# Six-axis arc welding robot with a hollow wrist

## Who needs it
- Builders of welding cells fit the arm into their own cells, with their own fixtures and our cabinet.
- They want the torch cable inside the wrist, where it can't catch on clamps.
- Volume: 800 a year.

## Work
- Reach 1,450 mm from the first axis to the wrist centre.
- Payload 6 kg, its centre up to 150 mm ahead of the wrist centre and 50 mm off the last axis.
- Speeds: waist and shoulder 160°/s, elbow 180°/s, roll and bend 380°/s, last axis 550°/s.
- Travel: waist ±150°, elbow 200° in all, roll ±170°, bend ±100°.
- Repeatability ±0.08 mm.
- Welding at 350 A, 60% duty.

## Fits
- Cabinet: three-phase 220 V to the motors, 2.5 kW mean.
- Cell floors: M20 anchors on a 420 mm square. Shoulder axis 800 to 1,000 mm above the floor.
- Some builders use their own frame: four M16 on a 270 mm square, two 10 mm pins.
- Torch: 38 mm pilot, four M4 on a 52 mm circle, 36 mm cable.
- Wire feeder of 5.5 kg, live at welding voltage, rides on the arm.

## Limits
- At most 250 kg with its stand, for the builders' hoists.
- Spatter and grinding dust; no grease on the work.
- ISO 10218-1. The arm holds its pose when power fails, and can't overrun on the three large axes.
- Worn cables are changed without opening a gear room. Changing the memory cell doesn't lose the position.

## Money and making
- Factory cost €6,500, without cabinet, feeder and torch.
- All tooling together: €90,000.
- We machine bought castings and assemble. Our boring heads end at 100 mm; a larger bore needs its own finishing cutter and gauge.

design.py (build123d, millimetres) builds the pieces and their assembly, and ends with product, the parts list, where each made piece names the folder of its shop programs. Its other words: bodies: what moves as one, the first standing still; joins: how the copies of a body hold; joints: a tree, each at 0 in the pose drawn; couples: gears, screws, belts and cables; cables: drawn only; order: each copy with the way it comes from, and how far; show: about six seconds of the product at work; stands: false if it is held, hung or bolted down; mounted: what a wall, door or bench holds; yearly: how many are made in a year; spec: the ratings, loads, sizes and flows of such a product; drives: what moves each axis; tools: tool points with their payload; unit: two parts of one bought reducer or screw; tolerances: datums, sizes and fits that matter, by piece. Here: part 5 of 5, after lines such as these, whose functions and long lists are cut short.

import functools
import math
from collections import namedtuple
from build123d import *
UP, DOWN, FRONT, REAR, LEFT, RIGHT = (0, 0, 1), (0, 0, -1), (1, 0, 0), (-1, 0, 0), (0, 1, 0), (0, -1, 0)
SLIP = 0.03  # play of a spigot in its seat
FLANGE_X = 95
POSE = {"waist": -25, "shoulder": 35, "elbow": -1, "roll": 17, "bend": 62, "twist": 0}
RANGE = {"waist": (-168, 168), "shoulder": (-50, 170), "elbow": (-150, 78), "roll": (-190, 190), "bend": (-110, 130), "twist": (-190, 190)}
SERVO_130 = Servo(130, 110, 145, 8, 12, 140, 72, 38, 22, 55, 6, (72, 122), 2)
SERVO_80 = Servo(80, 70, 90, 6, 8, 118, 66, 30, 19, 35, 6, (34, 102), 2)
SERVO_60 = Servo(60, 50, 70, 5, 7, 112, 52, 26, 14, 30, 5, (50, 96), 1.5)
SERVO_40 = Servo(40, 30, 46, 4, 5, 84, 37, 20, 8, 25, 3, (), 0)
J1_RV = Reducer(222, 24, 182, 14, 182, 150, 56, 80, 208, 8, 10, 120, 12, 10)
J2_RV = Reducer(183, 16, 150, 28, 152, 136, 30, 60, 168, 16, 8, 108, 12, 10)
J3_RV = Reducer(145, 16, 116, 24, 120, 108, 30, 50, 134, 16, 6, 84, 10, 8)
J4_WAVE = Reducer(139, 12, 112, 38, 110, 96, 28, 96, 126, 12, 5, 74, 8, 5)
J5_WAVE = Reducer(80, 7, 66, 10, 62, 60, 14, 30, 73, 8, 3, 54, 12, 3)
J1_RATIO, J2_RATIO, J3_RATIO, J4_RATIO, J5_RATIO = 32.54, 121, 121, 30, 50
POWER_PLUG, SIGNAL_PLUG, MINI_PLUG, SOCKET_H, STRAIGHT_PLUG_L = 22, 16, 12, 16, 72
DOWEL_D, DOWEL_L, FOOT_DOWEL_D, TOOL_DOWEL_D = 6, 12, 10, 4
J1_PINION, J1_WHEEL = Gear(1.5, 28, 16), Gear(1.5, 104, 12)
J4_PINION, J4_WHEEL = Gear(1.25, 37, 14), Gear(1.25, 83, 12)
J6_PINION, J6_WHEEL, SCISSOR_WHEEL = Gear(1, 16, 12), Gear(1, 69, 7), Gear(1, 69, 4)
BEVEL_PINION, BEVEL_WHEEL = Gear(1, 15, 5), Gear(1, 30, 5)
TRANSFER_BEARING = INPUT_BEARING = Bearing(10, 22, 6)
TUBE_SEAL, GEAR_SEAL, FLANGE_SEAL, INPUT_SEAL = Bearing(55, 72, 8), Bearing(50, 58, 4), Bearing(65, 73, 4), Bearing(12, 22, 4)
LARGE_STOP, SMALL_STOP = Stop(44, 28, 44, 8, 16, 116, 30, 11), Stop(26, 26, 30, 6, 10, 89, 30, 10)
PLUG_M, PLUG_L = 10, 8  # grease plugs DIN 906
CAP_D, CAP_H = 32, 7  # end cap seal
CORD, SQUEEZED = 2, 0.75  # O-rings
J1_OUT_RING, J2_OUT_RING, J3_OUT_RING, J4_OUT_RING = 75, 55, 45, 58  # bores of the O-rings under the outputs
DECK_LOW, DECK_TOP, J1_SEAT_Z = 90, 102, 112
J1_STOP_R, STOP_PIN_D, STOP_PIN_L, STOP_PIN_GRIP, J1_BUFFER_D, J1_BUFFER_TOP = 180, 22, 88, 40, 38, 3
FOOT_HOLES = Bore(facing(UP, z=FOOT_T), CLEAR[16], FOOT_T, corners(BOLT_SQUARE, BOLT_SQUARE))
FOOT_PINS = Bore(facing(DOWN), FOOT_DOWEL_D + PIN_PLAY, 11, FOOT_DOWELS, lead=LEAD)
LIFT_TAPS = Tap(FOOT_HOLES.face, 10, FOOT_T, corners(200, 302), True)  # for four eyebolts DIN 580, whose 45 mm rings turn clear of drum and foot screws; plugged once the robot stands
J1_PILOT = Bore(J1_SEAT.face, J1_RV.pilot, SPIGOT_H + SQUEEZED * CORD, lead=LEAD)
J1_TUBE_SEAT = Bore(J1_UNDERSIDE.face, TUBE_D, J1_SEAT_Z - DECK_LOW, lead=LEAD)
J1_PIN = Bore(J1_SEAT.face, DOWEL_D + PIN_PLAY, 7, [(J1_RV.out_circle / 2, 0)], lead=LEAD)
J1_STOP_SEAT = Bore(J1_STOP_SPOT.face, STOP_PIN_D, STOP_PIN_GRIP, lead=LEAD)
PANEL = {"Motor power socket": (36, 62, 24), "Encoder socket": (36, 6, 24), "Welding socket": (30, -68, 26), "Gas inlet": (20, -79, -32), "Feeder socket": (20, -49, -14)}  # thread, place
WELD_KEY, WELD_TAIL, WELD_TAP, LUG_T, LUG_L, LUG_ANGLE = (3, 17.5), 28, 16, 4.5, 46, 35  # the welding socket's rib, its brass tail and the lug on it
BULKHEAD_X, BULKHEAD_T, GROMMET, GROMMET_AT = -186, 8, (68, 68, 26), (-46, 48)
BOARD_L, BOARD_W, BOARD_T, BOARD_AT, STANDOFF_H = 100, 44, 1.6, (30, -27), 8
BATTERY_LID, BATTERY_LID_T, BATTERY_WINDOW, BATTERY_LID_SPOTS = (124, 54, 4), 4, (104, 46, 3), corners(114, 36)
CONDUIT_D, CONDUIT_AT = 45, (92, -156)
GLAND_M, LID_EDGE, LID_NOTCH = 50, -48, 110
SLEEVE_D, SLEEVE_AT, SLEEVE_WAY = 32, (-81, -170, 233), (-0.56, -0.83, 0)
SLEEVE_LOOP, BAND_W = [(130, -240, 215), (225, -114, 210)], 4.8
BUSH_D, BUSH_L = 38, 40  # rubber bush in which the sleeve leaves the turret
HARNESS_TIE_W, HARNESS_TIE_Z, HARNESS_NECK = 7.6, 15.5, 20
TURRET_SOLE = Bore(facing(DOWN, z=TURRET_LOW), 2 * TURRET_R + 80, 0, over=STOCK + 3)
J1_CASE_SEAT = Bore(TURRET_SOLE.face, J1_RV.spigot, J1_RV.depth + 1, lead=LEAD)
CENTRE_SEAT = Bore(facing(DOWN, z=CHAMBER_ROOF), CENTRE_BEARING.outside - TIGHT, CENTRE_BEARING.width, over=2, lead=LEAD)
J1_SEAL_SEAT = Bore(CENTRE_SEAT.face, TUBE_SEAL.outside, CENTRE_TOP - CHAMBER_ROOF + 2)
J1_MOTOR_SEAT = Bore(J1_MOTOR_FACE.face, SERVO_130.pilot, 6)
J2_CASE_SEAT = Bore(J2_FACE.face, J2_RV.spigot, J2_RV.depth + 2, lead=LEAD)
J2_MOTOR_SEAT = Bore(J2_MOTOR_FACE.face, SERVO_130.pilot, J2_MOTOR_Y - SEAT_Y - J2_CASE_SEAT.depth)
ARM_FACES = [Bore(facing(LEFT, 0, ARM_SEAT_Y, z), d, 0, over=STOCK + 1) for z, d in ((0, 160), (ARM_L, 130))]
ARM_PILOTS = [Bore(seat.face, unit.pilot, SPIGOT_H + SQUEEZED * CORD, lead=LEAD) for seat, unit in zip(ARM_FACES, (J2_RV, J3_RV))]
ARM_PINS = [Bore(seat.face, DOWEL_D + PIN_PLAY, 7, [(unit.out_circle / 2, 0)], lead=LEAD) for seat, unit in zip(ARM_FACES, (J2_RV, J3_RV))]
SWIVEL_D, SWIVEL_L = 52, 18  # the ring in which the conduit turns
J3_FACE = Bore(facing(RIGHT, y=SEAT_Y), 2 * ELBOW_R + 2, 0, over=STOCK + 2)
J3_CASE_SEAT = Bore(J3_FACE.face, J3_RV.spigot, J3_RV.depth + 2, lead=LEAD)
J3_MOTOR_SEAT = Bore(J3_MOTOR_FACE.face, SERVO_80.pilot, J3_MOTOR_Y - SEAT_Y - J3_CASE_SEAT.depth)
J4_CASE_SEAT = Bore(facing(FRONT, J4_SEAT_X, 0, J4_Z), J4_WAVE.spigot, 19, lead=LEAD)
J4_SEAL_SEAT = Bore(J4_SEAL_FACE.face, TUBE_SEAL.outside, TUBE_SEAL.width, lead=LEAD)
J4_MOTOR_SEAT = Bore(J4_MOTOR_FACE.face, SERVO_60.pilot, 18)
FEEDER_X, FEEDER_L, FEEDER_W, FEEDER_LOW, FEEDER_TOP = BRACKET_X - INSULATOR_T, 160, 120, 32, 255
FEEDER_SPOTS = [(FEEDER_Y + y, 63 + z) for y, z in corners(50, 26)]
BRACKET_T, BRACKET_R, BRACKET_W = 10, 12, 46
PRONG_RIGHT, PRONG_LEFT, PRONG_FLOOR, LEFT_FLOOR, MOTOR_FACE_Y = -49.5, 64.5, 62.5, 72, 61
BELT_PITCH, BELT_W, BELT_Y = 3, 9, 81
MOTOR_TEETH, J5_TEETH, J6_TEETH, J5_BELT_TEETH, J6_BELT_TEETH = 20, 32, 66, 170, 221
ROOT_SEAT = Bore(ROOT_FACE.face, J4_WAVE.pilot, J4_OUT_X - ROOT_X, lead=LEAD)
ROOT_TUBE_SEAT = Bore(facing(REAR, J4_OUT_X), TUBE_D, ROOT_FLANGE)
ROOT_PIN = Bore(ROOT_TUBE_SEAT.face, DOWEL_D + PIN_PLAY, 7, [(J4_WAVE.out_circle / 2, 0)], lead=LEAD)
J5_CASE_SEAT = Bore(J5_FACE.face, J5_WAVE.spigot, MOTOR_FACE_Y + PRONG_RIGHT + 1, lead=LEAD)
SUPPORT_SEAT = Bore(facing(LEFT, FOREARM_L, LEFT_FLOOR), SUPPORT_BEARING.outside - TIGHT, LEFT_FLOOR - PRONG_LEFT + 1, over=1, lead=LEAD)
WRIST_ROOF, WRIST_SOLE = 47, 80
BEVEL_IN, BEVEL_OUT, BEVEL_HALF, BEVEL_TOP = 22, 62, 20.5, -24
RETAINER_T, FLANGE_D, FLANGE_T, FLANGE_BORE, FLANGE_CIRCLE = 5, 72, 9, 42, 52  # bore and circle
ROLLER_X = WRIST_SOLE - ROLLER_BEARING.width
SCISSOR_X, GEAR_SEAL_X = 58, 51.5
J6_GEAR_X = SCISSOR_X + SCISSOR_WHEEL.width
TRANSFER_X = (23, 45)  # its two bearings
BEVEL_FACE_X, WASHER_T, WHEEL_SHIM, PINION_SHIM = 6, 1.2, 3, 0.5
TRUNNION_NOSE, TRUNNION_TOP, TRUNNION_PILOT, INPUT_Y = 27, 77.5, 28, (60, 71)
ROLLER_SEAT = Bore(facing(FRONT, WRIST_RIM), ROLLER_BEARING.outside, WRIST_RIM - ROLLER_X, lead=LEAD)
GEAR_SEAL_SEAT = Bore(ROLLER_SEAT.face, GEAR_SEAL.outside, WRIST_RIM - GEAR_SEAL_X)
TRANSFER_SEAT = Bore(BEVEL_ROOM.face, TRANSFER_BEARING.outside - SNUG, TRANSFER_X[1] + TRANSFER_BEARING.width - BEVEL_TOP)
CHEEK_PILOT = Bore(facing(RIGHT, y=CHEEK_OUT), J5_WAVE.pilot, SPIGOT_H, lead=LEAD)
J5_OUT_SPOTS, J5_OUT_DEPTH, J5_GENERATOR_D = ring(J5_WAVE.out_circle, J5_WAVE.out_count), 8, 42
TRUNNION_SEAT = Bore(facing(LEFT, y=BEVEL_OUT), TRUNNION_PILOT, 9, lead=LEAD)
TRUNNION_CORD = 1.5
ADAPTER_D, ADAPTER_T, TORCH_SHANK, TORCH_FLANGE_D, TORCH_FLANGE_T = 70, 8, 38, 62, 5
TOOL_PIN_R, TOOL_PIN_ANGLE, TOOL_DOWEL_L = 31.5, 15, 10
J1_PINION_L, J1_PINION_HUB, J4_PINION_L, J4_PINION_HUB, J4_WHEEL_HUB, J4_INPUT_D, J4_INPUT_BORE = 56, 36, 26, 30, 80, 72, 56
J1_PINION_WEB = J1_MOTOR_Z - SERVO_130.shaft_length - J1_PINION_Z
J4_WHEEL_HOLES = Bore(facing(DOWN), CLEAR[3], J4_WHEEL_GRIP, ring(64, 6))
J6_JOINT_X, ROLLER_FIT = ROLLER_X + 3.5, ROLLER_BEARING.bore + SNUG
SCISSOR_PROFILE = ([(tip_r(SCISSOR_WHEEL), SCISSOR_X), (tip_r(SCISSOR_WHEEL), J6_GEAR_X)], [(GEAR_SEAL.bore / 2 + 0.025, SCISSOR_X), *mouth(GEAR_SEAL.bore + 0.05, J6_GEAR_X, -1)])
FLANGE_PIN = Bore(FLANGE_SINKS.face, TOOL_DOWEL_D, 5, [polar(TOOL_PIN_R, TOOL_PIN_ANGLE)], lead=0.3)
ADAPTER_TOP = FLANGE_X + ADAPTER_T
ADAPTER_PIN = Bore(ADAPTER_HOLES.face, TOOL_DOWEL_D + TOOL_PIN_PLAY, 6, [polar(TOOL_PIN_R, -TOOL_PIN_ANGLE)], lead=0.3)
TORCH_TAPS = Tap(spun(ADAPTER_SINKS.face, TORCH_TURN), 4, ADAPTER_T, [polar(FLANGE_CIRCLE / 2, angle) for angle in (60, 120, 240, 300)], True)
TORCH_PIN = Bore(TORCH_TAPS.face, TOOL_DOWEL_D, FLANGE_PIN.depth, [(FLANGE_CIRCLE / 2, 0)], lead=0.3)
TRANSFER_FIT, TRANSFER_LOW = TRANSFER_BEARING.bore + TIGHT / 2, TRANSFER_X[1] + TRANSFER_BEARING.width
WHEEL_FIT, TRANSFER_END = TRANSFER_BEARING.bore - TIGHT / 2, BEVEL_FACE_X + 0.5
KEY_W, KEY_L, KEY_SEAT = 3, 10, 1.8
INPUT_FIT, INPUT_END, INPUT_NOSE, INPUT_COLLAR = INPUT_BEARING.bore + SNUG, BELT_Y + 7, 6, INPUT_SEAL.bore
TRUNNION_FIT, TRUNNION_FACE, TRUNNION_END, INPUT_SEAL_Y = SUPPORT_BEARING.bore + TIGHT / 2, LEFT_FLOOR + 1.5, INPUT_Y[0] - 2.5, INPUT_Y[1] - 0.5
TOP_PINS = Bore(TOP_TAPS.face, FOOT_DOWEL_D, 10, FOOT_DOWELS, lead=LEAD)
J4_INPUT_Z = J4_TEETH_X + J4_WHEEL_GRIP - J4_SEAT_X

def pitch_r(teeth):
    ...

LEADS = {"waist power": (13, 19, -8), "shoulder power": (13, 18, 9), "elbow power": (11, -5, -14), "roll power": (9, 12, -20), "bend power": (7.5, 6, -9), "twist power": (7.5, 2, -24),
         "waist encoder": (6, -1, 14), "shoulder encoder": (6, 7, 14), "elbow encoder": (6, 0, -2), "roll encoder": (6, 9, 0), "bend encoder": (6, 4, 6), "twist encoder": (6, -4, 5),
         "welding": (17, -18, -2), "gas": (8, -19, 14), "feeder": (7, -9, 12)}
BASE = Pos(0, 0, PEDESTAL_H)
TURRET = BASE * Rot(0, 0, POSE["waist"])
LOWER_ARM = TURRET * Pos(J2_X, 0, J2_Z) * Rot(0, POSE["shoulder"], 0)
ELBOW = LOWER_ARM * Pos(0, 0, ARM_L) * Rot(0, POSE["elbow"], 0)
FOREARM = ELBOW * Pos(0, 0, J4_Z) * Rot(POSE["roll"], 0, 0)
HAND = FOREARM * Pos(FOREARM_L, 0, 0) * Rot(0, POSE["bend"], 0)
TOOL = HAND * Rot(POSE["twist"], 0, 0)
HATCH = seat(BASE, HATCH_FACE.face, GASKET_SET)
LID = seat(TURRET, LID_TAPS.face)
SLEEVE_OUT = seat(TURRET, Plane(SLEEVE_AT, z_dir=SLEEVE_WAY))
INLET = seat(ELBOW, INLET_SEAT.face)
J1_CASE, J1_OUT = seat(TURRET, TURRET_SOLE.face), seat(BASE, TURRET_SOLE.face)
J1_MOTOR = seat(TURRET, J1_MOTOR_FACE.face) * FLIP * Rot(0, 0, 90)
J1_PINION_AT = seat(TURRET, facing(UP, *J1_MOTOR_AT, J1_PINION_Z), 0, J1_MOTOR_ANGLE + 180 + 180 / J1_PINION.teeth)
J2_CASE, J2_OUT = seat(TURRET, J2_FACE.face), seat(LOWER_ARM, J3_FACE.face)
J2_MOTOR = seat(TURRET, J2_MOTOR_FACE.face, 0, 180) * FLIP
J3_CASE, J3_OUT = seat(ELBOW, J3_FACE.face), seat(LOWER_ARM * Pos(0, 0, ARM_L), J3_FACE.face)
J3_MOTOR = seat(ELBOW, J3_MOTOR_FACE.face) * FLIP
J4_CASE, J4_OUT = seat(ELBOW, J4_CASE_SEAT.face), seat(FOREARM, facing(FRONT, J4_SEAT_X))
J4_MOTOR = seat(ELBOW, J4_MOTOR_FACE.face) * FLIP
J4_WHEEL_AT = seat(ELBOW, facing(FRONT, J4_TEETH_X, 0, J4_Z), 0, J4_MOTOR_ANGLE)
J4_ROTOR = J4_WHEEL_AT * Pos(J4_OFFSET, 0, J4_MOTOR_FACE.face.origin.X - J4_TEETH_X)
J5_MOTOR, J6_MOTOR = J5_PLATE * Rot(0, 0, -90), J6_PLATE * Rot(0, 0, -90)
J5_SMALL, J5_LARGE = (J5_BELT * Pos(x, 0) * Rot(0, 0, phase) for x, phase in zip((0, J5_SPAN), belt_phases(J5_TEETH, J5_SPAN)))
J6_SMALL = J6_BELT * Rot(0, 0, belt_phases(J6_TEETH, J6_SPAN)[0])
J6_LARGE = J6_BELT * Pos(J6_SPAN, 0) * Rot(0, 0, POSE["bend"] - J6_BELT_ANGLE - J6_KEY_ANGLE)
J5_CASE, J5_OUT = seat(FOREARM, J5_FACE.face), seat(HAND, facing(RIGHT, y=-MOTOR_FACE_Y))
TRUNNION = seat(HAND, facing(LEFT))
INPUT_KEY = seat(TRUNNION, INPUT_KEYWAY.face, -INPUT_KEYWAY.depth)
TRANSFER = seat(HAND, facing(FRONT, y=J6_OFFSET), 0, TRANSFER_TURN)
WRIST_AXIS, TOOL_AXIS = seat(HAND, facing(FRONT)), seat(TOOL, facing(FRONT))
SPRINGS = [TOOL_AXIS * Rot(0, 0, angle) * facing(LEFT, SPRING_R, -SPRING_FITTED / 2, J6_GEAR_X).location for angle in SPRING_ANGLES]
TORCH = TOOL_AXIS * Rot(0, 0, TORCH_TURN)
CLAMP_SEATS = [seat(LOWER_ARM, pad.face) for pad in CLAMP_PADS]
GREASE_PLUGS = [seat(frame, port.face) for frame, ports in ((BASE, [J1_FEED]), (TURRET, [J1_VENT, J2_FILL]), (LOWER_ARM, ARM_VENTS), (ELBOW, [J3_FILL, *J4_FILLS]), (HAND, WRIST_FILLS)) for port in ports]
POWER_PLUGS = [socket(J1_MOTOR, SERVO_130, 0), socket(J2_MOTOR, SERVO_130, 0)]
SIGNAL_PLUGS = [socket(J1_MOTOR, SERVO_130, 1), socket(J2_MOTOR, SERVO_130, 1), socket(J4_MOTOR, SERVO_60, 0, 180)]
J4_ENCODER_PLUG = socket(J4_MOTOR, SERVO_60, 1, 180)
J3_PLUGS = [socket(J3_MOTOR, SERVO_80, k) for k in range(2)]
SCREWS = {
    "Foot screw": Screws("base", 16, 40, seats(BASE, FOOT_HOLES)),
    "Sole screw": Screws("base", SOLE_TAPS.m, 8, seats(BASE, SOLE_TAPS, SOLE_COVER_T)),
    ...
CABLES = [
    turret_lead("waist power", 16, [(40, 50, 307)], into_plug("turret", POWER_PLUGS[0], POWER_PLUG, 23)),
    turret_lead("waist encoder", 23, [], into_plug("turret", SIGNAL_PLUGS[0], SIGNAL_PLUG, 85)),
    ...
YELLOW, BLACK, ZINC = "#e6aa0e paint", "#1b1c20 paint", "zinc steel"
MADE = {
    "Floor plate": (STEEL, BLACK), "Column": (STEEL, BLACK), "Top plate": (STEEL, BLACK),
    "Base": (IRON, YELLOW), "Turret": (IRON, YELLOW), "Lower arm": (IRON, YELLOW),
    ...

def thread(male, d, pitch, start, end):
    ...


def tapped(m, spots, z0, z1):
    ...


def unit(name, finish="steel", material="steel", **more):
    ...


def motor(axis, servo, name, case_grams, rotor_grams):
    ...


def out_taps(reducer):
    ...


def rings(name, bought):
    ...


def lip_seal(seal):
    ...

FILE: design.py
def plug(name, d):
    return unit(f"keyed {name} M{d}x1, IP67", "black plastic", "PA6", grams=3 * d, threads=[thread(False, d, 1, (0, 0, 0), (0, 0, 10))])


def panel_socket(name, size):
    return unit(name, "nickel", "brass", grams=4 * size, threads=[thread(True, size, 1.5, (0, 0, 0), (0, 0, -12))])


def panel_nut(size, height):
    return unit(f"panel nut M{size}x1.5", "nickel", "brass", threads=[thread(False, size, 1.5, (0, 0, 0), (0, 0, height))])


def pulley(teeth, metal="aluminium"):
    return unit(f"timing pulley HTD 3M x 9, {teeth} teeth, bore 8 with keyway", metal, metal, threads=[thread(False, 3, 0.5, (pitch_r(teeth) - 1.7, 0, 0), (4, 0, 0))])


WAIST_REDUCER = f"hollow cycloidal reducer 50C, ratio {J1_RATIO}, 490 N m, with centre gear"
SHOULDER_REDUCER, ELBOW_REDUCER = f"cycloidal reducer 60N, ratio {J2_RATIO}, 600 N m", f"cycloidal reducer, flange {J3_RV.flange}, ratio {J3_RATIO}, 245 N m"
ROLL_REDUCER, BEND_REDUCER = f"large-bore strain wave reducer size 32, ratio {J4_RATIO}", f"strain wave reducer size 17, ratio {J5_RATIO}"
TORCH_NAME = "through-arm MIG torch 350 A, 22 degree neck, with collision switch and flanged insulating mount"
WELD_SOCKET = "insulated welding current socket 50-70, 400 A, keyed, with M10 tail"
BEVEL_NAME = f"bevel gear set module 1, {BEVEL_PINION.teeth} and {BEVEL_WHEEL.teeth} teeth, case-hardened and lapped"
BOUGHT = {
    **motor("Waist", SERVO_130, "1.8 kW 5.7 N m, shaft oil seal, 24 V brake 12 N m", 7300, 2200), **motor("Shoulder", SERVO_130, "1.8 kW 5.7 N m, shaft oil seal, 24 V brake 12 N m", 7300, 2200),
    **motor("Elbow", SERVO_80, "750 W 2.39 N m, shaft oil seal, 24 V brake 3.2 N m", 2700, 700), **motor("Roll", SERVO_60, "400 W 1.27 N m, shaft oil seal, 24 V brake 1.5 N m", 1350, 350),
    **motor("Bend", SERVO_40, "100 W 0.32 N m, 24 V brake 0.35 N m", 530, 120), **motor("Twist", SERVO_40, "100 W 0.32 N m, 24 V brake 0.35 N m", 530, 120),
    "Waist reducer case": unit(WAIST_REDUCER, grams=5600), "Waist reducer carrier": unit(WAIST_REDUCER, grams=7400, threads=out_taps(J1_RV)), "Waist centre gear": unit(WAIST_REDUCER, grams=1600),
    "Shoulder reducer case": unit(SHOULDER_REDUCER, YELLOW, grams=3400), "Shoulder reducer carrier": unit(SHOULDER_REDUCER, grams=5200, threads=out_taps(J2_RV)),
    "Shoulder input gear": unit(SHOULDER_REDUCER, grams=300),
    "Elbow reducer case": unit(ELBOW_REDUCER, YELLOW, grams=1800), "Elbow reducer carrier": unit(ELBOW_REDUCER, grams=2500, threads=out_taps(J3_RV)), "Elbow input gear": unit(ELBOW_REDUCER, grams=200),
    "Roll reducer case": unit(ROLL_REDUCER, grams=900), "Roll reducer output": unit(ROLL_REDUCER, grams=900, threads=out_taps(J4_WAVE)),
    "Roll wave generator": unit(ROLL_REDUCER, grams=500, threads=tapped(3, J4_WHEEL_HOLES.spots, J4_INPUT_Z, J4_INPUT_Z + 7.2)),
    "Bend reducer case": unit(BEND_REDUCER, grams=180), "Bend wave generator": unit(BEND_REDUCER, grams=90),
    "Bend reducer output": unit(BEND_REDUCER, grams=280, threads=tapped(J5_WAVE.out_m, J5_OUT_SPOTS, -J5_WAVE.reach, J5_OUT_DEPTH - J5_WAVE.reach)),
    **rings("Centre bearing", "thin section ball bearing 6814, 70 x 90 x 10"), **rings("Support bearing", "thin section ball bearing 6810-2RS C3, 50 x 65 x 7"),
    **rings("Flange bearing", "crossed roller bearing 60 x 76 x 8"), **rings("Input bearing", "BEARING 6900"), **rings("Transfer bearing", "BEARING 6900"),
    **rings("Pulley bearing", "thin section ball bearing 6800-2RS, 10 x 19 x 5"),
    "Tube seal": lip_seal(TUBE_SEAL), "Gear seal": lip_seal(GEAR_SEAL), "Flange seal": lip_seal(FLANGE_SEAL), "Input seal": lip_seal(INPUT_SEAL),
    **{f"{axis} O-ring": {"bought": f"ORING {reducer.spigot + CORD}x{CORD}"} for axis, reducer in (("Waist", J1_RV), ("Shoulder", J2_RV), ("Elbow", J3_RV), ("Roll", J4_WAVE))},
    **{f"{size} motor O-ring": {"bought": f"ORING {servo.pilot}x{servo.cord}"} for size, servo in (("Large", SERVO_130), ("Elbow", SERVO_80), ("Roll", SERVO_60))},
    **{f"{axis} output O-ring": {"bought": f"ORING {bore}x{CORD}"} for axis, bore in (("Waist", J1_OUT_RING), ("Shoulder", J2_OUT_RING), ("Elbow", J3_OUT_RING), ("Roll", J4_OUT_RING))},
    "Trunnion O-ring": {"bought": f"ORING {TRUNNION_PILOT}x{TRUNNION_CORD}"},
    "Lead grommet": unit(f"split multi-cable grommet {GROMMET[0]} x {GROMMET[1]}, {len(LEADS)} holes, NBR", "black rubber", "rubber NBR"),
    **{name: unit("fir-tree push-mount cable tie 4.8 x 200 for a 6.6 mm hole", "black plastic", "PA6") for name in ("Sleeve tie", "Lead tie")},
    "Sleeve band": unit(f"cable tie {BAND_W} x 200", "black plastic", "PA6"), "Harness tie": unit(f"cable tie {HARNESS_TIE_W} x 300", "black plastic", "PA6"),
    "Sleeve bush": unit(f"slit cable bush {SLEEVE_D} x {BUSH_D} x {BUSH_L}, NBR", "black rubber", "rubber NBR"),
    "Swivel ring": unit(f"two-part swivel ring for {CONDUIT_D} mm corrugated conduit", "black plastic", "PA6"),
    "Swivel snap ring": unit(f"snap ring for bores SB {SWIVEL_D}", "blackened steel", "spring steel", flexible=True),
    "Scissor snap ring": unit(f"snap ring for shafts SW {GEAR_SEAL.bore}", "blackened steel", "spring steel", flexible=True),
    "Thread plug": unit(f"push-in plug for M{LIFT_TAPS.m} threads", "#e6aa0e plastic", "LDPE"),
    "Insulating bush": unit(f"insulating shoulder bush M6 x {BRACKET_T}", "black plastic", "PA6-GF30"), "Feeder washer": {"bought": "ISO7089 M6"}, "Roll washer": {"bought": f"ISO7089 M{J4_WAVE.out_m}"},
    "Pinion shim": unit(f"shim ring DIN 988 {INPUT_NOSE} x 12 x {PINION_SHIM}, chosen to set the mesh"),
    "Wheel shim": unit(f"precision spacer ring {TRANSFER_BEARING.bore} x 13 x {WHEEL_SHIM}, chosen in steps of 0.02 to set the mesh"),
    "Conduit slider": unit(f"two-part sliding insert for the clamps of {CONDUIT_D} mm conduit", "black plastic", "acetal (POM)"), "Strap nut": {"bought": "ISO7040 M5"},
    **{name: unit(f"parallel key DIN6885 A {KEY_W} x {KEY_W} x {KEY_L}", material="steel C45") for name in ("Pulley key", "Bevel wheel key")},
    "End cap": unit(f"end cap seal {CAP_D} x {CAP_H}, NBR", YELLOW, "rubber NBR"),
    "Grease plug": unit("taper screw plug DIN906 M10x1", ZINC, threads=[thread(True, PLUG_M, 1, (0, 0, 0), (0, 0, -PLUG_L))]),
    **{f"{size} buffer": unit(f"polyurethane stop block {stop.wide} x {stop.high} x {stop.long}, 95 Shore A, counterbored for M{stop.m}", "black plastic", "TPU")
       for size, stop in (("Small", SMALL_STOP), ("Large", LARGE_STOP))},
    "Waist buffer": unit(f"polyurethane buffer cap {STOP_PIN_D} x {J1_BUFFER_D}, 95 Shore A", "black plastic", "TPU"),
    "Foot dowel": {"bought": "ISO2338 10x20"}, "Output dowel": {"bought": f"ISO2338 {DOWEL_D}x{DOWEL_L}"}, "Tool dowel": unit(f"hardened diamond locating pin {TOOL_DOWEL_D} x {TOOL_DOWEL_L}, press-in shank"),
    "Limit pin": unit("slotted spring pin ISO 8752 3 x 8", material="spring steel"),
    "Circlip": unit("bore circlip DIN 472 22 x 1", "blackened steel", "spring steel", flexible=True), "Bevel wheel washer": {"bought": "large washer 4.3 x 15 x 1.2", "finish": ZINC, "material": "steel"},
    "Motor pulley": pulley(MOTOR_TEETH), "Bend pulley": pulley(J5_TEETH), "Twist pulley": pulley(J6_TEETH, "steel"),
    "Bend belt": unit(f"timing belt HTD {J5_BELT_TEETH * BELT_PITCH}-3M-{BELT_W}", "black rubber", "rubber CR"),
    "Twist belt": unit(f"timing belt HTD {J6_BELT_TEETH * BELT_PITCH}-3M-{BELT_W}", "black rubber", "rubber CR"),
    "Bevel pinion": unit(f"pinion of the {BEVEL_NAME}"), "Bevel wheel": unit(f"wheel of the {BEVEL_NAME}"),
    "Motor power socket": panel_socket("panel socket M36, 36 poles 400 V, 12 of 25 A and 24 of 9 A, keyed", 36), "Encoder socket": panel_socket("panel socket M36, 37 poles 60 V 3 A, keyed", 36),
    "Welding socket": unit(WELD_SOCKET, "black plastic", "PA6-GF30", threads=[thread(True, 30, 1.5, (0, 0, 0), (0, 0, -16))]), "Welding socket nut": panel_nut(30, 6),
    "Welding contact": unit(WELD_SOCKET, "brass", "brass", threads=tapped(10, [(0, 0)], -WELD_TAIL, WELD_TAP - WELD_TAIL)),
    "Welding lug": unit("tubular crimp lug 70 mm2, M10", "nickel", "copper"), "Lug washer": {"bought": "ISO7089 M10"}, "Gas inlet": panel_socket("bulkhead gas coupling for 8 mm hose", 20),
    "Feeder socket": panel_socket("panel socket M20, 12 poles 60 V 8 A, keyed", 20), "Large socket nut": panel_nut(36, 5), "Small socket nut": panel_nut(20, 4),
    "Earth lug": unit("ring terminal M5, 4 mm2", "nickel", "copper"), "Earth washer": unit("toothed lock washer DIN 6798 M5", ZINC), "Earth nut": {"bought": "ISO4032 M5"},
    "Standoff": unit("male-female hexagon standoff M3 x 8 + 4", "brass", "brass", threads=[thread(True, 3, 0.5, (0, 0, 0), (0, 0, -BATTERY_LID_T))] + tapped(3, [(0, 0)], STANDOFF_H, STANDOFF_H - 6)),
    "Conduit fitting": unit(f"conduit fitting M{GLAND_M}x1.5 for {CONDUIT_D} mm conduit", "black plastic", "PA6", threads=[thread(True, GLAND_M, 1.5, (0, 0, 0), (0, 0, -11))]),
    "Conduit nut": panel_nut(GLAND_M, 6),
    "Large angle plug": plug("angle plug 400 V 25 A", POWER_PLUG), "Small angle plug": plug("angle plug 250 V 9 A", SIGNAL_PLUG),
    "Elbow power plug": plug("straight plug 400 V 25 A", POWER_PLUG), "Elbow encoder plug": plug("straight plug 60 V 3 A", SIGNAL_PLUG), "Roll encoder plug": plug("angle plug 30 V 2 A", MINI_PLUG),
    "Wire feeder": unit("four-roll robot wire feeder 24 V 80 W", BLACK, "aluminium", grams=5500,
                        threads=[thread(False, 6, 1, (FEEDER_X, *spot), (FEEDER_X - 15, *spot)) for spot in FEEDER_SPOTS]),
    "Torch flange": unit(TORCH_NAME, "black anodised aluminium", "aluminium", grams=50), "Torch mount": unit(TORCH_NAME, "black plastic", "PA6", grams=200),
    "Torch body": unit(TORCH_NAME, "aluminium", "aluminium", grams=520),
    "Torch neck": unit(TORCH_NAME, "black plastic", "brass", grams=110), "Gas nozzle": unit(TORCH_NAME, "copper", "copper", grams=50), "Contact tip": unit(TORCH_NAME, "copper", "copper", grams=15),
    **{name: {"bought": f"{'ISO4026' if kind.set else 'ISO4762'} M{kind.m}x{kind.length}", "finish": "blackened steel"} for name, kind in SCREWS.items()},
}


def copies(*names):
    """Copy 1 of each name; a pair of a name and numbers gives those copies."""
    return [f"{name}-1" for name in names if isinstance(name, str)] + [f"{name[0]}-{k}" for name in names if not isinstance(name, str) for k in name[1:]]


def screw_copies(name):
    return [f"{name}-{k + 1}" for k in range(len(SCREWS[name].places))]


STRAP_NUTS, ROLL_WASHERS, THREAD_PLUGS, INSULATING_BUSHES, FEEDER_WASHERS, SCISSOR_SPRINGS = (
    (name, *range(1, count + 1)) for name, count in (("Strap nut", 4), ("Roll washer", J4_WAVE.out_count),
                                                     ("Thread plug", 4), ("Insulating bush", 4), ("Feeder washer", 4), ("Scissor spring", len(SPRINGS))))
BODIES = {
    "base": copies("Base", "Floor plate", "Column", "Top plate", "Waist reducer carrier", "Guard tube"),
    "turret": copies("Turret", "Waist reducer case", "Waist O-ring", "Centre bearing outer", "Tube seal", "Waist motor", "Trough lid", "Conduit fitting", "Conduit nut",
                     "Shoulder reducer case", "Shoulder O-ring", "Shoulder motor", "Harness bracket", "Harness tie", "Sleeve bush", ("Sleeve band", 1, 2), ("Large motor O-ring", 1, 2),
                     ("Grease plug", 2, 3), ("Large buffer", 1, 2), ("Large angle plug", 1, 2), ("Small angle plug", 1, 2)),
    "centre gear": copies("Waist centre gear", "Centre bearing inner"),
    "waist rotor": copies("Waist rotor", "Waist pinion"),
    "shoulder rotor": copies("Shoulder rotor", "Shoulder input gear"),
    "lower arm": copies("Lower arm", "Shoulder reducer carrier", "Elbow reducer carrier", "Shoulder output O-ring", "Elbow output O-ring", ("Output dowel", 2, 3), ("Grease plug", 4, 5),
                        ("Conduit bracket", 1, 2), ("Conduit strap", 1, 2), ("Conduit slider", 1, 2), "Sleeve tie", STRAP_NUTS),
    "upper arm": copies("Elbow", "Elbow reducer case", "Elbow O-ring", "Elbow motor", "Elbow power plug", "Elbow encoder plug", "Roll reducer case", "Roll O-ring", "Roll motor", "Roll encoder plug",
                        "Feeder bracket", "Feeder insulator", "Wire feeder", "Elbow motor O-ring", "Roll motor O-ring", "Swivel ring", "Swivel snap ring", "Cable guide", ("Tube seal", 2),
                        ("Grease plug", 6, 7, 8), ("Small buffer", 1, 2), ("Small angle plug", 3), INSULATING_BUSHES, FEEDER_WASHERS),
    "elbow rotor": copies("Elbow rotor", "Elbow input gear"),
    "roll input": copies("Roll wave generator", "Roll wheel"),
    "roll rotor": copies("Roll rotor", "Roll pinion"),
    "forearm": copies("Forearm", "Roll reducer output", "Right cover", "Left cover", "Bend motor", "Twist motor", "Bend belt", "Twist belt", "Bend reducer case", "Support bearing outer",
                      "Roll output O-ring", "Fork shield", "Lead tie", ("Guard tube", 2), ("Output dowel", 4), ("Motor plate", 1, 2), ROLL_WASHERS),
    "bend input": copies("Bend wave generator", "Bend pulley"),
    "bend rotor": copies("Bend rotor", "Motor pulley"),
    "wrist": copies("Wrist", "Bend reducer output", "Trunnion", "Trunnion O-ring", "Support bearing inner", "Gear seal", "Flange bearing outer", "Bearing retainer", "Flange seal", "End cap",
                    "Input bearing outer", "Pulley bearing outer", "Input seal", ("Circlip", 1, 2), ("Transfer bearing outer", 1, 2), ("Grease plug", 9, 10)),
    "transfer shaft": copies("Transfer shaft", "Bearing spacer", "Bevel wheel", "Bevel wheel key", "Wheel shim", "Bevel wheel washer", ("Transfer bearing inner", 1, 2)),
    "bevel shaft": copies("Bevel shaft", "Bevel pinion", "Pinion shim", "Pulley key", "Twist pulley", "Input bearing inner", "Pulley bearing inner"),
    "twist rotor": copies("Twist rotor", ("Motor pulley", 2)),
    "flange": copies("Tool flange", "Twist wheel", "Scissor wheel", "Scissor snap ring", "Flange bearing inner", "Torch adapter", "Torch flange", "Torch mount", "Torch body", "Torch neck",
                     "Gas nozzle", "Contact tip", ("Tool dowel", 1, 2), ("Limit pin", 1, 2), SCISSOR_SPRINGS),
}
for screw, kind in SCREWS.items():
    BODIES[kind.body] += screw_copies(screw)


def way(place, direction=UP):
    """A direction of a place, in the product's frame."""
    return [round(c, 6) for c in (place * Pos(direction)).position - place.position]


def hinge(name, on, moves, place, direction=UP):
    limits = {"range": [end - POSE[name] for end in RANGE[name]]} if name in RANGE else {}
    return {"name": name, "type": "hinge", "on": on, "moves": moves, "at": list(place.position), "axis": way(place, direction), **limits}


def drive(joint, axis, rated, peak, speed, **more):
    return {"joint": joint, "by": copies(f"{axis} motor", f"{axis} rotor"), "rated": rated, "peak": peak, "speed": speed, "brake": True, **more}


def goes(seconds, *angles, **more):
    return {"move": dict(zip(POSE, angles)), "seconds": seconds, **more}


def spot_on(feature, x=0, depth=0, spot=(0, 0)):
    return [round(c, 3) for c in (feature.face.location * Pos(spot[0] + x, spot[1], -depth)).position]


def held(datum, radius, *bores, geared=(), close=0.06, more=()):
    """The drawing of a piece that seats on a face, at this radius, and is located by these bores; those that set a gear's mesh are held closer."""
    return {"general": "ISO 2768-mK", "datums": [spot_on(datum, radius)],
            "features": [{"at": spot_on(bore, 0, bore.depth - min(bore.depth / 2, 3), spot), "d": bore.d, "size": "H7", "position": close if bore in geared else 0.08}
                         for bore in (*bores, *geared) for spot in bore.spots] + list(more)}


def fits(*rounds):
    """Turned or ground rounds about a piece's axis: diameter, height and fit."""
    return [{"at": [0, d / 2, z], "d": d, "size": size, "position": 0.03} for d, z, size in rounds]


def turned_to(radius, z, *rounds):
    """The drawing of a turned piece that seats on the face at this radius and height."""
    return {"general": "ISO 2768-mK", "datums": [[0, radius, z]], "features": fits(*rounds)}


def put(place, direction, travel, *names):
    """The step in which these copies, or a group, come from a direction of a place."""
    return {"put": [name for name in names if name[0] == "@"] or copies(*names), "from": way(place, direction), "travel": travel}


def led(name, *moves):
    """The step in which a copy comes by several moves, each given in a place, from its seat outward."""
    return {"put": copies(name), "path": [way(*move) for move in moves]}


def first(*names):
    return {"put": [name for name in names if name[0] == "@"] or copies(*names)}


def screwed(name):
    return {"put": screw_copies(name), "from": way(SCREWS[name].places[0]), "travel": SCREWS[name].length + 2}


def plugged(*numbers):
    return [put(GREASE_PLUGS[k - 1], UP, 15, ("Grease plug", k)) for k in numbers]


def buffered(name, screw):
    return [put(place, UP, 32, (piece, k + 1)) for k, place in enumerate(SCREWS[screw].places) for piece in (name, screw)]


def tied(*names):
    return {"put": copies(*names), "in_place": "tied"}


def group(name, *steps):
    return {"group": name, "steps": list(steps)}


# The harness is drawn in before the grommet, the connector plate, the lid, the clamps and the covers are fitted; the order has no step for cables
ORDER = [
    group("pedestal", first("Floor plate"), put(BASE, UP, 30, "Column"), put(BASE, UP, 30, "Top plate"), put(BASE, UP, 30, ("Foot dowel", 1, 2))),
    group("waist reducer", first("Waist reducer case", "Waist reducer carrier", "Waist centre gear"), put(J1_CASE, DOWN, 60, "Waist O-ring"), put(J1_OUT, UP, 20, "Output dowel")),
    group("base", first("Base"), put(BASE, UP, 70, "Waist output O-ring"), put(BASE, REAR, 160, "Lead grommet"), put(BASE, UP, 60, "Stop pin"), put(BASE, UP, 60, "Waist buffer"), *plugged(1)),
    group("waist", first("Turret"), put(BASE, UP, 60, "Tube seal"), put(BASE, DOWN, 60, "Centre bearing inner", "Centre bearing outer"), put(BASE, DOWN, 70, "@waist reducer"),
          screwed("Waist case screw"), put(BASE, DOWN, 90, "@base"), screwed("Waist output screw"), put(BASE, DOWN, 230, "Guard tube"),
          put(BASE, DOWN, 20, "Sole cover"), screwed("Sole screw")),
    group("connector plate", first("Connector plate"), put(HATCH, UP, 30, "Welding socket", "Welding contact"), put(HATCH, UP, 30, *[name for name in PANEL if name != "Welding socket"]),
          put(HATCH, DOWN, 30, ("Large socket nut", 1, 2), ("Small socket nut", 1, 2), "Welding socket nut"),
          put(HATCH, DOWN, 20, "Welding lug"), put(HATCH, DOWN, 20, "Lug washer"), screwed("Lug screw"), screwed("Earth screw"),
          put(HATCH, DOWN, 20, "Earth lug"), put(HATCH, DOWN, 20, "Earth washer"), put(HATCH, DOWN, 20, "Earth nut")),
    group("battery lid", first("Battery lid"), put(HATCH, DOWN, 10, ("Standoff", 1, 2, 3, 4)), put(HATCH, DOWN, 30, "Battery board"), screwed("Board screw")),
    group("waist motor", first("Waist motor", "Waist rotor"), put(J1_MOTOR, UP, 50, "Waist pinion"), screwed("Waist pinion screw")),
    group("lid", first("Trough lid"), put(LID, UP, 20, "Conduit fitting"), put(LID, DOWN, 20, "Conduit nut")),
    group("shoulder reducer", first("Shoulder reducer case", "Shoulder reducer carrier", "Shoulder input gear"), put(J2_CASE, DOWN, 60, "Shoulder O-ring"), put(J2_OUT, UP, 20, ("Output dowel", 2))),
    group("elbow reducer", first("Elbow reducer case", "Elbow reducer carrier", "Elbow input gear"), put(J3_CASE, DOWN, 60, "Elbow O-ring"), put(J3_OUT, UP, 20, ("Output dowel", 3))),
    group("roll reducer", first("Roll reducer case", "Roll reducer output", "Roll wave generator"), put(J4_CASE, DOWN, 60, "Roll O-ring"), put(J4_CASE, DOWN, 20, "Roll wheel"),
          screwed("Roll wheel screw"), put(J4_OUT, UP, 20, ("Output dowel", 4))),
    group("roll motor", first("Roll motor", "Roll rotor"), put(J4_MOTOR, UP, 40, "Roll pinion"), screwed("Roll pinion screw")),
    group("elbow", first("Elbow"), put(J3_CASE, UP, 70, "@elbow reducer"), screwed("Elbow case screw"), put(J3_MOTOR, DOWN, 10, "Elbow motor O-ring"),
          put(J3_MOTOR, DOWN, 110, "Elbow motor", "Elbow rotor"), screwed("Elbow motor screw"),
          screwed("Elbow gear screw"), *buffered("Small buffer", "Elbow stop screw"),
          put(J4_CASE, DOWN, 20, ("Tube seal", 2)), put(J4_CASE, UP, 100, "@roll reducer"), screwed("Roll case screw"), put(J4_MOTOR, DOWN, 10, "Roll motor O-ring"),
          put(J4_MOTOR, DOWN, 40, "@roll motor"), screwed("Roll motor screw"), *plugged(6, 7, 8)),
    group("transfer shaft", first("Transfer shaft"), put(TRANSFER, DOWN, 60, ("Transfer bearing inner", 2), ("Transfer bearing outer", 2)), put(TRANSFER, DOWN, 60, "Bearing spacer"),
          put(TRANSFER, DOWN, 30, "Transfer bearing inner", "Transfer bearing outer")),
    group("twist wheel", first("Twist wheel"), put(TOOL_AXIS, DOWN, 20, SCISSOR_SPRINGS), put(TOOL_AXIS, DOWN, 20, "Scissor wheel"), put(TOOL_AXIS, DOWN, 20, ("Limit pin", 1, 2)),
          put(TOOL_AXIS, DOWN, 20, "Scissor snap ring")),
    group("wrist", first("Wrist"), put(TRANSFER, DOWN, 110, "@transfer shaft"), put(TRANSFER, DOWN, 60, "Circlip"), put(TRANSFER, DOWN, 60, "Wheel shim"), put(TRANSFER, DOWN, 60, "Bevel wheel"),
          put(TRANSFER, DOWN, 50, "Bevel wheel key"), put(TRANSFER, DOWN, 40, "Bevel wheel washer"), screwed("Bevel wheel screw"), put(TRANSFER, DOWN, 20, "End cap"),
          put(WRIST_AXIS, UP, 40, "Gear seal"), put(WRIST_AXIS, UP, 40, "@twist wheel"),
          put(WRIST_AXIS, UP, 20, "Flange bearing inner", "Flange bearing outer"), put(WRIST_AXIS, UP, 20, "Bearing retainer"), screwed("Retainer screw"), put(WRIST_AXIS, UP, 20, "Flange seal"),
          put(WRIST_AXIS, UP, 30, "Tool flange"), screwed("Flange screw"), put(WRIST_AXIS, UP, 15, "Tool dowel"), put(TRUNNION, UP, 10, "Trunnion O-ring"), *plugged(9, 10)),
    group("bevel shaft", first("Bevel shaft"), put(TRUNNION, DOWN, 30, "Input bearing inner", "Input bearing outer"), put(TRUNNION, DOWN, 20, "Pinion shim"), put(TRUNNION, DOWN, 20, "Bevel pinion")),
    group("trunnion", first("Trunnion"), put(TRUNNION, DOWN, 20, "Support bearing inner", "Support bearing outer"), put(TRUNNION, DOWN, 30, "Pulley bearing inner", "Pulley bearing outer"),
          put(TRUNNION, DOWN, 30, "Input seal"), put(TRUNNION, DOWN, 40, "@bevel shaft"), put(TRUNNION, DOWN, 20, ("Circlip", 2)),
          led("Pulley key", (INPUT_KEY, (0, 0, 2)), (TRUNNION, (0, 0, 20)))),
    group("bend motor", first("Bend motor", "Bend rotor"), put(J5_MOTOR, UP, 30, "Motor plate"), screwed("Bend motor screw"), put(J5_MOTOR, UP, 20, "Motor pulley"), screwed("Bend motor pulley screw")),
    group("twist motor", first("Twist motor", "Twist rotor"), put(J6_MOTOR, UP, 30, ("Motor plate", 2)), screwed("Twist motor screw"), put(J6_MOTOR, UP, 20, ("Motor pulley", 2)),
          screwed("Twist motor pulley screw")),
    group("lower arm", first("Lower arm"), put(J2_CASE, DOWN, 20, "Shoulder output O-ring", "Elbow output O-ring")),
    group("forearm", first("Forearm"), put(J4_CASE, DOWN, 20, "Roll output O-ring")),

    group("feeder", first("Wire feeder"), put(ELBOW, FRONT, 20, "Feeder insulator"), put(ELBOW, FRONT, 20, "Feeder bracket"), put(ELBOW, FRONT, 20, INSULATING_BUSHES),
          put(ELBOW, FRONT, 20, FEEDER_WASHERS), screwed("Feeder screw")),
    first("@pedestal"), put(BASE, UP, 30, "@waist"), *[led(("Foot screw", k), (BASE, (0, 0, 45)), (BASE, (0, y, 0))) for k, (_, y) in enumerate(FOOT_HOLES.spots, 1)],
    *[led(("Thread plug", k), (BASE, (0, 0, 15)), (BASE, (0, y, 0))) for k, (_, y) in enumerate(LIFT_TAPS.spots, 1)],
    put(BASE, UP, 30, "Harness bracket"), screwed("Harness screw"), tied("Harness tie"), put(SLEEVE_OUT, UP, 50, "Sleeve bush"),
    put(HATCH, UP, 10, "Plate gasket"), put(HATCH, UP, 50, "@connector plate"), put(HATCH, UP, 10, ("Earth washer", 2, 3, 4, 5, 6, 7)), screwed("Plate screw"),
    put(HATCH, UP, 30, "Lid gasket"), put(HATCH, UP, 40, "@battery lid"), screwed("Battery lid screw"),
    put(BASE, UP, 10, "Large motor O-ring"), put(BASE, UP, 90, "@waist motor"), screwed("Waist motor screw"), *plugged(2, 3),
    put(LID, UP, 20, "@lid"), screwed("Lid screw"),
    put(J2_CASE, UP, 70, "@shoulder reducer"), screwed("Shoulder case screw"), put(J2_MOTOR, DOWN, 60, ("Large motor O-ring", 2)),
    put(J2_MOTOR, DOWN, 110, "Shoulder motor", "Shoulder rotor"), screwed("Shoulder motor screw"),
    screwed("Shoulder gear screw"), *buffered("Large buffer", "Shoulder stop screw"),
    put(J2_CASE, UP, 50, "@lower arm"), screwed("Shoulder output screw"),
    put(J3_CASE, DOWN, 90, "@elbow"), screwed("Elbow output screw"), *plugged(4, 5),
    put(J4_CASE, UP, 30, "@forearm"), put(J4_CASE, UP, 500, ROLL_WASHERS), screwed("Roll output screw"), put(J4_CASE, UP, 630, ("Guard tube", 2)),
    led("Lead tie", (FOREARM, (0, -30, 0)), (FOREARM, (400, 0, 0))), put(J4_CASE, DOWN, 260, "Cable guide"), screwed("Guide screw"), put(J4_CASE, UP, 260, "Fork shield"), screwed("Right shield screw"), screwed("Left shield screw"),
    put(HAND, FRONT, 120, "@wrist"), put(J5_CASE, UP, 50, "Bend reducer case", "Bend reducer output", "Bend wave generator"), screwed("Bend case screw"), screwed("Bend output screw"),
    put(TRUNNION, UP, 40, "@trunnion"), screwed("Trunnion screw"),
    put(J5_CASE, UP, 20, "Bend pulley"), screwed("Bend pulley screw"), put(TRUNNION, UP, 20, "Twist pulley"), screwed("Twist pulley screw"),
    put(J5_MOTOR, UP, 130, "@bend motor"), put(J6_MOTOR, UP, 130, "@twist motor"),
    {"put": copies("Bend belt", "Twist belt"), "in_place": "wound"},  # the endless belts are slipped over with the motors slid forward in their slots
    screwed("Bend plate screw"), screwed("Twist plate screw"),
    put(J5_CASE, UP, 30, "Right cover"), screwed("Right cover screw"), put(TRUNNION, UP, 30, "Left cover"), screwed("Left cover screw"),
    put(TOOL_AXIS, UP, 20, "Torch adapter"), screwed("Adapter screw"), put(TOOL_AXIS, UP, 15, ("Tool dowel", 2)),
    put(TOOL_AXIS, UP, 30, "Torch flange", "Torch mount", "Torch body", "Torch neck", "Gas nozzle", "Contact tip"),
    *[led(("Torch screw", k), (TORCH, (0, 0, 14)), (TORCH, (2 * x, 2 * y, 0))) for k, (x, y) in enumerate(TORCH_TAPS.spots, 1)],
    put(ELBOW, REAR, 60, "@feeder"), screwed("Feeder bracket screw"),
    tied("Sleeve tie"),
    put(CLAMP_SEATS[0], UP, 20, ("Conduit bracket", 1, 2)), screwed("Bracket screw"), put(CLAMP_SEATS[0], UP, 30, ("Conduit slider", 1, 2)),
    put(CLAMP_SEATS[0], UP, 50, ("Conduit strap", 1, 2)), screwed("Strap screw"),
    *[{"put": [copy], "path": [way(CLAMP_SEATS[k // 2], (0, 0, -8)), way(CLAMP_SEATS[k // 2], (30 * (-1) ** (k + 1), 0, 0))]} for k, copy in enumerate(copies(STRAP_NUTS))],
    put(INLET, UP, 30, "Swivel ring"), put(INLET, UP, 10, "Swivel snap ring"), tied(("Sleeve band", 1, 2)),
    *[put(place, UP, 15, (name, k + 1)) for name, places in (("Large angle plug", POWER_PLUGS), ("Small angle plug", SIGNAL_PLUGS)) for k, place in enumerate(places)],
    put(J3_PLUGS[0], UP, 15, "Elbow power plug", "Elbow encoder plug"), put(J4_ENCODER_PLUG, UP, 15, "Roll encoder plug"),
]
PRESSED = [("Foot dowel-1", "Top plate-1"), ("Foot dowel-2", "Top plate-1"), ("Guard tube-1", "Base-1"), ("Guard tube-2", "Forearm-1"), ("Tube seal-1", "Turret-1"), ("Tube seal-2", "Elbow-1"),
           ("Output dowel-1", "Waist reducer carrier-1"), ("Output dowel-2", "Shoulder reducer carrier-1"), ("Output dowel-3", "Elbow reducer carrier-1"), ("Output dowel-4", "Roll reducer output-1"),
           ("End cap-1", "Wrist-1"), ("Input seal-1", "Trunnion-1"), ("Gear seal-1", "Wrist-1"), ("Flange seal-1", "Bearing retainer-1"),
           ("Centre bearing outer-1", "Turret-1"), ("Centre bearing inner-1", "Waist centre gear-1"), ("Support bearing inner-1", "Trunnion-1"), ("Support bearing outer-1", "Forearm-1"),
           ("Flange bearing inner-1", "Twist wheel-1"), ("Flange bearing inner-1", "Tool flange-1"), ("Bevel pinion-1", "Bevel shaft-1"), ("Tool dowel-1", "Tool flange-1"),
           ("Tool dowel-2", "Torch adapter-1"), ("Limit pin-1", "Twist wheel-1"), ("Limit pin-2", "Twist wheel-1"),
           ("Stop pin-1", "Base-1"), ("Waist buffer-1", "Stop pin-1"), ("Lead grommet-1", "Base-1"), ("Sleeve bush-1", "Turret-1"), ("Fork shield-1", "Forearm-1"),
           ("Sleeve tie-1", "Lower arm-1"), ("Lead tie-1", "Forearm-1"), *[(plug, "Base-1") for plug in copies(THREAD_PLUGS)],  # these hold by their ribs
           *[pair for name in ("Input", "Pulley") for pair in ((f"{name} bearing inner-1", "Bevel shaft-1"), (f"{name} bearing outer-1", "Trunnion-1"))],
           *[pair for k in (1, 2) for pair in ((f"Transfer bearing inner-{k}", "Transfer shaft-1"), (f"Transfer bearing outer-{k}", "Wrist-1"))]]
# The seats over 100 mm are past the boring head's range, and get a finishing mill of their own and a gauge
TOLERANCES = {
    "Top plate": held(TOP_PINS, 100, TOP_PINS), "Base": held(FOOT_PINS, 150, FOOT_PINS, J1_PILOT, J1_PIN, J1_TUBE_SEAT._replace(depth=DECK_TOP - DECK_LOW), J1_STOP_SEAT),
    "Turret": held(TURRET_SOLE, 115, J1_SEAL_SEAT, geared=(J1_CASE_SEAT, CENTRE_SEAT, J1_MOTOR_SEAT, J2_CASE_SEAT, J2_MOTOR_SEAT)),
    "Lower arm": held(ARM_FACES[0], 70, *ARM_PILOTS, *ARM_PINS),
    "Elbow": held(J3_FACE, 62, J4_SEAL_SEAT, geared=(J3_CASE_SEAT, J3_MOTOR_SEAT, J4_CASE_SEAT, J4_MOTOR_SEAT)),
    "Forearm": held(ROOT_TUBE_SEAT, 45, ROOT_SEAT, ROOT_PIN, ROOT_TUBE_SEAT, geared=(J5_CASE_SEAT, SUPPORT_SEAT)),
    # Rim and floor of the flange bearing's seat are cut in one set-up: 7.8 +-0.04 deep, so that a ring of 8 0/-0.12 is always clamped.
    "Wrist": held(CHEEK_PILOT, 35, GEAR_SEAL_SEAT, geared=(CHEEK_PILOT, TRUNNION_SEAT, TRANSFER_SEAT, ROLLER_SEAT), close=0.04,
                  more=[{"at": spot_on(ROLLER_SEAT, radius, depth), "place": 0.02} for radius, depth in ((42, 0), (37, ROLLER_SEAT.depth))]),
    "Tool flange": held(FLANGE_PIN, 34, FLANGE_PIN, more=fits((FLANGE_BORE, FLANGE_X - 2, "H7"), (ROLLER_FIT, WRIST_SOLE - 2, "js6"), (FLANGE_SEAL.bore, WRIST_SOLE + 3, "h8"))),
    "Torch adapter": held(ADAPTER_PIN, 33, ADAPTER_PIN, TORCH_PIN, more=fits((FLANGE_BORE - SLIP, FLANGE_X - 1, "h7"), (TORCH_SHANK, ADAPTER_TOP - 3, "H7"))),
    "Twist wheel": turned_to(31.5, ROLLER_X, (ROLLER_FIT, ROLLER_X + 1.5, "js6"), (GEAR_SEAL.bore, SCISSOR_X + 2, "h6")),
    "Scissor wheel": turned_to(32, J6_GEAR_X, (2 * SCISSOR_PROFILE[1][0][0], SCISSOR_X + 0.8, "H7")),
    "Transfer shaft": turned_to(6, TRANSFER_LOW, (TRANSFER_FIT, TRANSFER_X[1], "js5"), (WHEEL_FIT, TRANSFER_X[0] - 4, "h5")),
    "Trunnion": turned_to(16, BEVEL_OUT, (TRUNNION_PILOT - SLIP, BEVEL_OUT - 2, "h6"), (TRUNNION_FIT, LEFT_FLOOR - 3, "js6")),
    "Waist pinion": turned_to(8, J1_PINION_WEB, (SERVO_130.shaft, J1_PINION_L - 10, "H6")), "Roll pinion": turned_to(12, 0, (SERVO_60.shaft, J4_PINION_L / 2, "H6"))}

product = {
    "name": "Six-axis hollow-wrist arc welding robot",
    "yearly": 800,
    "pieces": {**{name: {"folder": name.lower().replace(" ", "_"), "material": material, "finish": finish} for name, (material, finish) in MADE.items()}, **BOUGHT},
    "bodies": BODIES,
    "joins": [["Column-1", "Floor plate-1", "weld"], ["Top plate-1", "Column-1", "weld"], ["Harness tie-1", "Harness bracket-1", "tie"], *[[a, b, "press"] for a, b in PRESSED]],
    "joints": [
        hinge("waist", "base", "turret", TURRET), hinge("shoulder", "turret", "lower arm", LOWER_ARM, LEFT), hinge("elbow", "lower arm", "upper arm", ELBOW, LEFT),
        hinge("roll", "upper arm", "forearm", FOREARM, FRONT), hinge("bend", "forearm", "wrist", HAND, LEFT), hinge("twist", "wrist", "flange", TOOL, FRONT),
        hinge("centre gear", "turret", "centre gear", TURRET), hinge("waist rotor", "turret", "waist rotor", J1_PINION_AT),
        hinge("shoulder rotor", "turret", "shoulder rotor", J2_MOTOR, DOWN), hinge("elbow rotor", "upper arm", "elbow rotor", J3_MOTOR, DOWN),
        hinge("roll input", "upper arm", "roll input", J4_WHEEL_AT), hinge("roll rotor", "upper arm", "roll rotor", J4_ROTOR),
        hinge("bend input", "forearm", "bend input", J5_LARGE, DOWN), hinge("bend rotor", "forearm", "bend rotor", J5_SMALL, DOWN),
        hinge("transfer shaft", "wrist", "transfer shaft", TRANSFER), hinge("bevel shaft", "wrist", "bevel shaft", J6_LARGE), hinge("twist rotor", "forearm", "twist rotor", J6_SMALL)],
    "couples": [
        {"follows": "centre gear", "drive": "waist", "ratio": J1_RATIO, "between": copies("Waist centre gear", "Waist reducer carrier"), "unit": True},
        {"follows": "waist rotor", "drive": "centre gear", "ratio": -J1_WHEEL.teeth / J1_PINION.teeth, "between": copies("Waist pinion", "Waist centre gear")},
        {"follows": "shoulder rotor", "drive": "shoulder", "ratio": J2_RATIO, "between": copies("Shoulder input gear", "Shoulder reducer carrier"), "unit": True},
        {"follows": "elbow rotor", "drive": "elbow", "ratio": -J3_RATIO, "between": copies("Elbow input gear", "Elbow reducer carrier"), "unit": True},
        {"follows": "roll input", "drive": "roll", "ratio": -J4_RATIO, "between": copies("Roll wave generator", "Roll reducer output"), "unit": True},
        {"follows": "roll rotor", "drive": "roll input", "ratio": -J4_WHEEL.teeth / J4_PINION.teeth, "between": copies("Roll pinion", "Roll wheel")},
        {"follows": "bend input", "drive": "bend", "ratio": -J5_RATIO, "between": copies("Bend wave generator", "Bend reducer output"), "unit": True},
        {"follows": "bend rotor", "drive": "bend input", "between": copies("Motor pulley", "Bend pulley"), "belt": "Bend belt-1"},
        {"follows": "transfer shaft", "drive": "twist", "ratio": -J6_WHEEL.teeth / J6_PINION.teeth, "between": copies("Transfer shaft", "Twist wheel")},
        {"follows": "bevel shaft", "drive": "transfer shaft", "ratio": -BEVEL_WHEEL.teeth / BEVEL_PINION.teeth, "between": copies("Bevel pinion", "Bevel wheel")},
        # The twist belt runs to the bend axis, so the twist motor turns with the bend as well (see its drive); a couple follows one joint only
        {"follows": "twist rotor", "drive": "bevel shaft", "between": ["Motor pulley-2", "Twist pulley-1"], "belt": "Twist belt-1"}],
    "drives": [drive("waist", "Waist", 490, 1225, 180), drive("shoulder", "Shoulder", 550, 1500, 180), drive("elbow", "Elbow", 230, 612, 205),
               drive("roll", "Roll", 30, 48, 430), drive("bend", "Bend", 16, 34, 430), drive("twist", "Twist", 7.8, 23, 630, **{"with": "bend"})],
    "tools": [{"on": "Tool flange-1", "at": list((TOOL * Pos(FLANGE_X, 0, 0)).position), "payload_kg": 6}],
    "cables": CABLES,
    "order": ORDER,
    "show": [goes(1.2, 7, -7, 11, 6, -9, 15, steady=True), goes(0.4, 6, -16, 9, 6, -3, 30),
             goes(1.3, 125, -26, 24, -53, -29, -165), goes(0.4, 124, -22, 34, -66, -46, -165),
             goes(1.2, 114, -22, 34, -69, -45, -150, steady=True), goes(0.4, 114, -26, 24, -55, -29, -150),
             goes(1.2, 0, -9, -2, 0, 8, 0), goes(0.4, 0, 0, 0, 0, 0, 0)],
    "tolerances": TOLERANCES,
    "stands": False,
    "mounted": ["Floor plate-1"],
    "spec": {"grams": 225000, "volts": 220, "watts": 2500},  # estimate: robot 155 kg, pedestal 63 kg, feeder and torch 7 kg
}
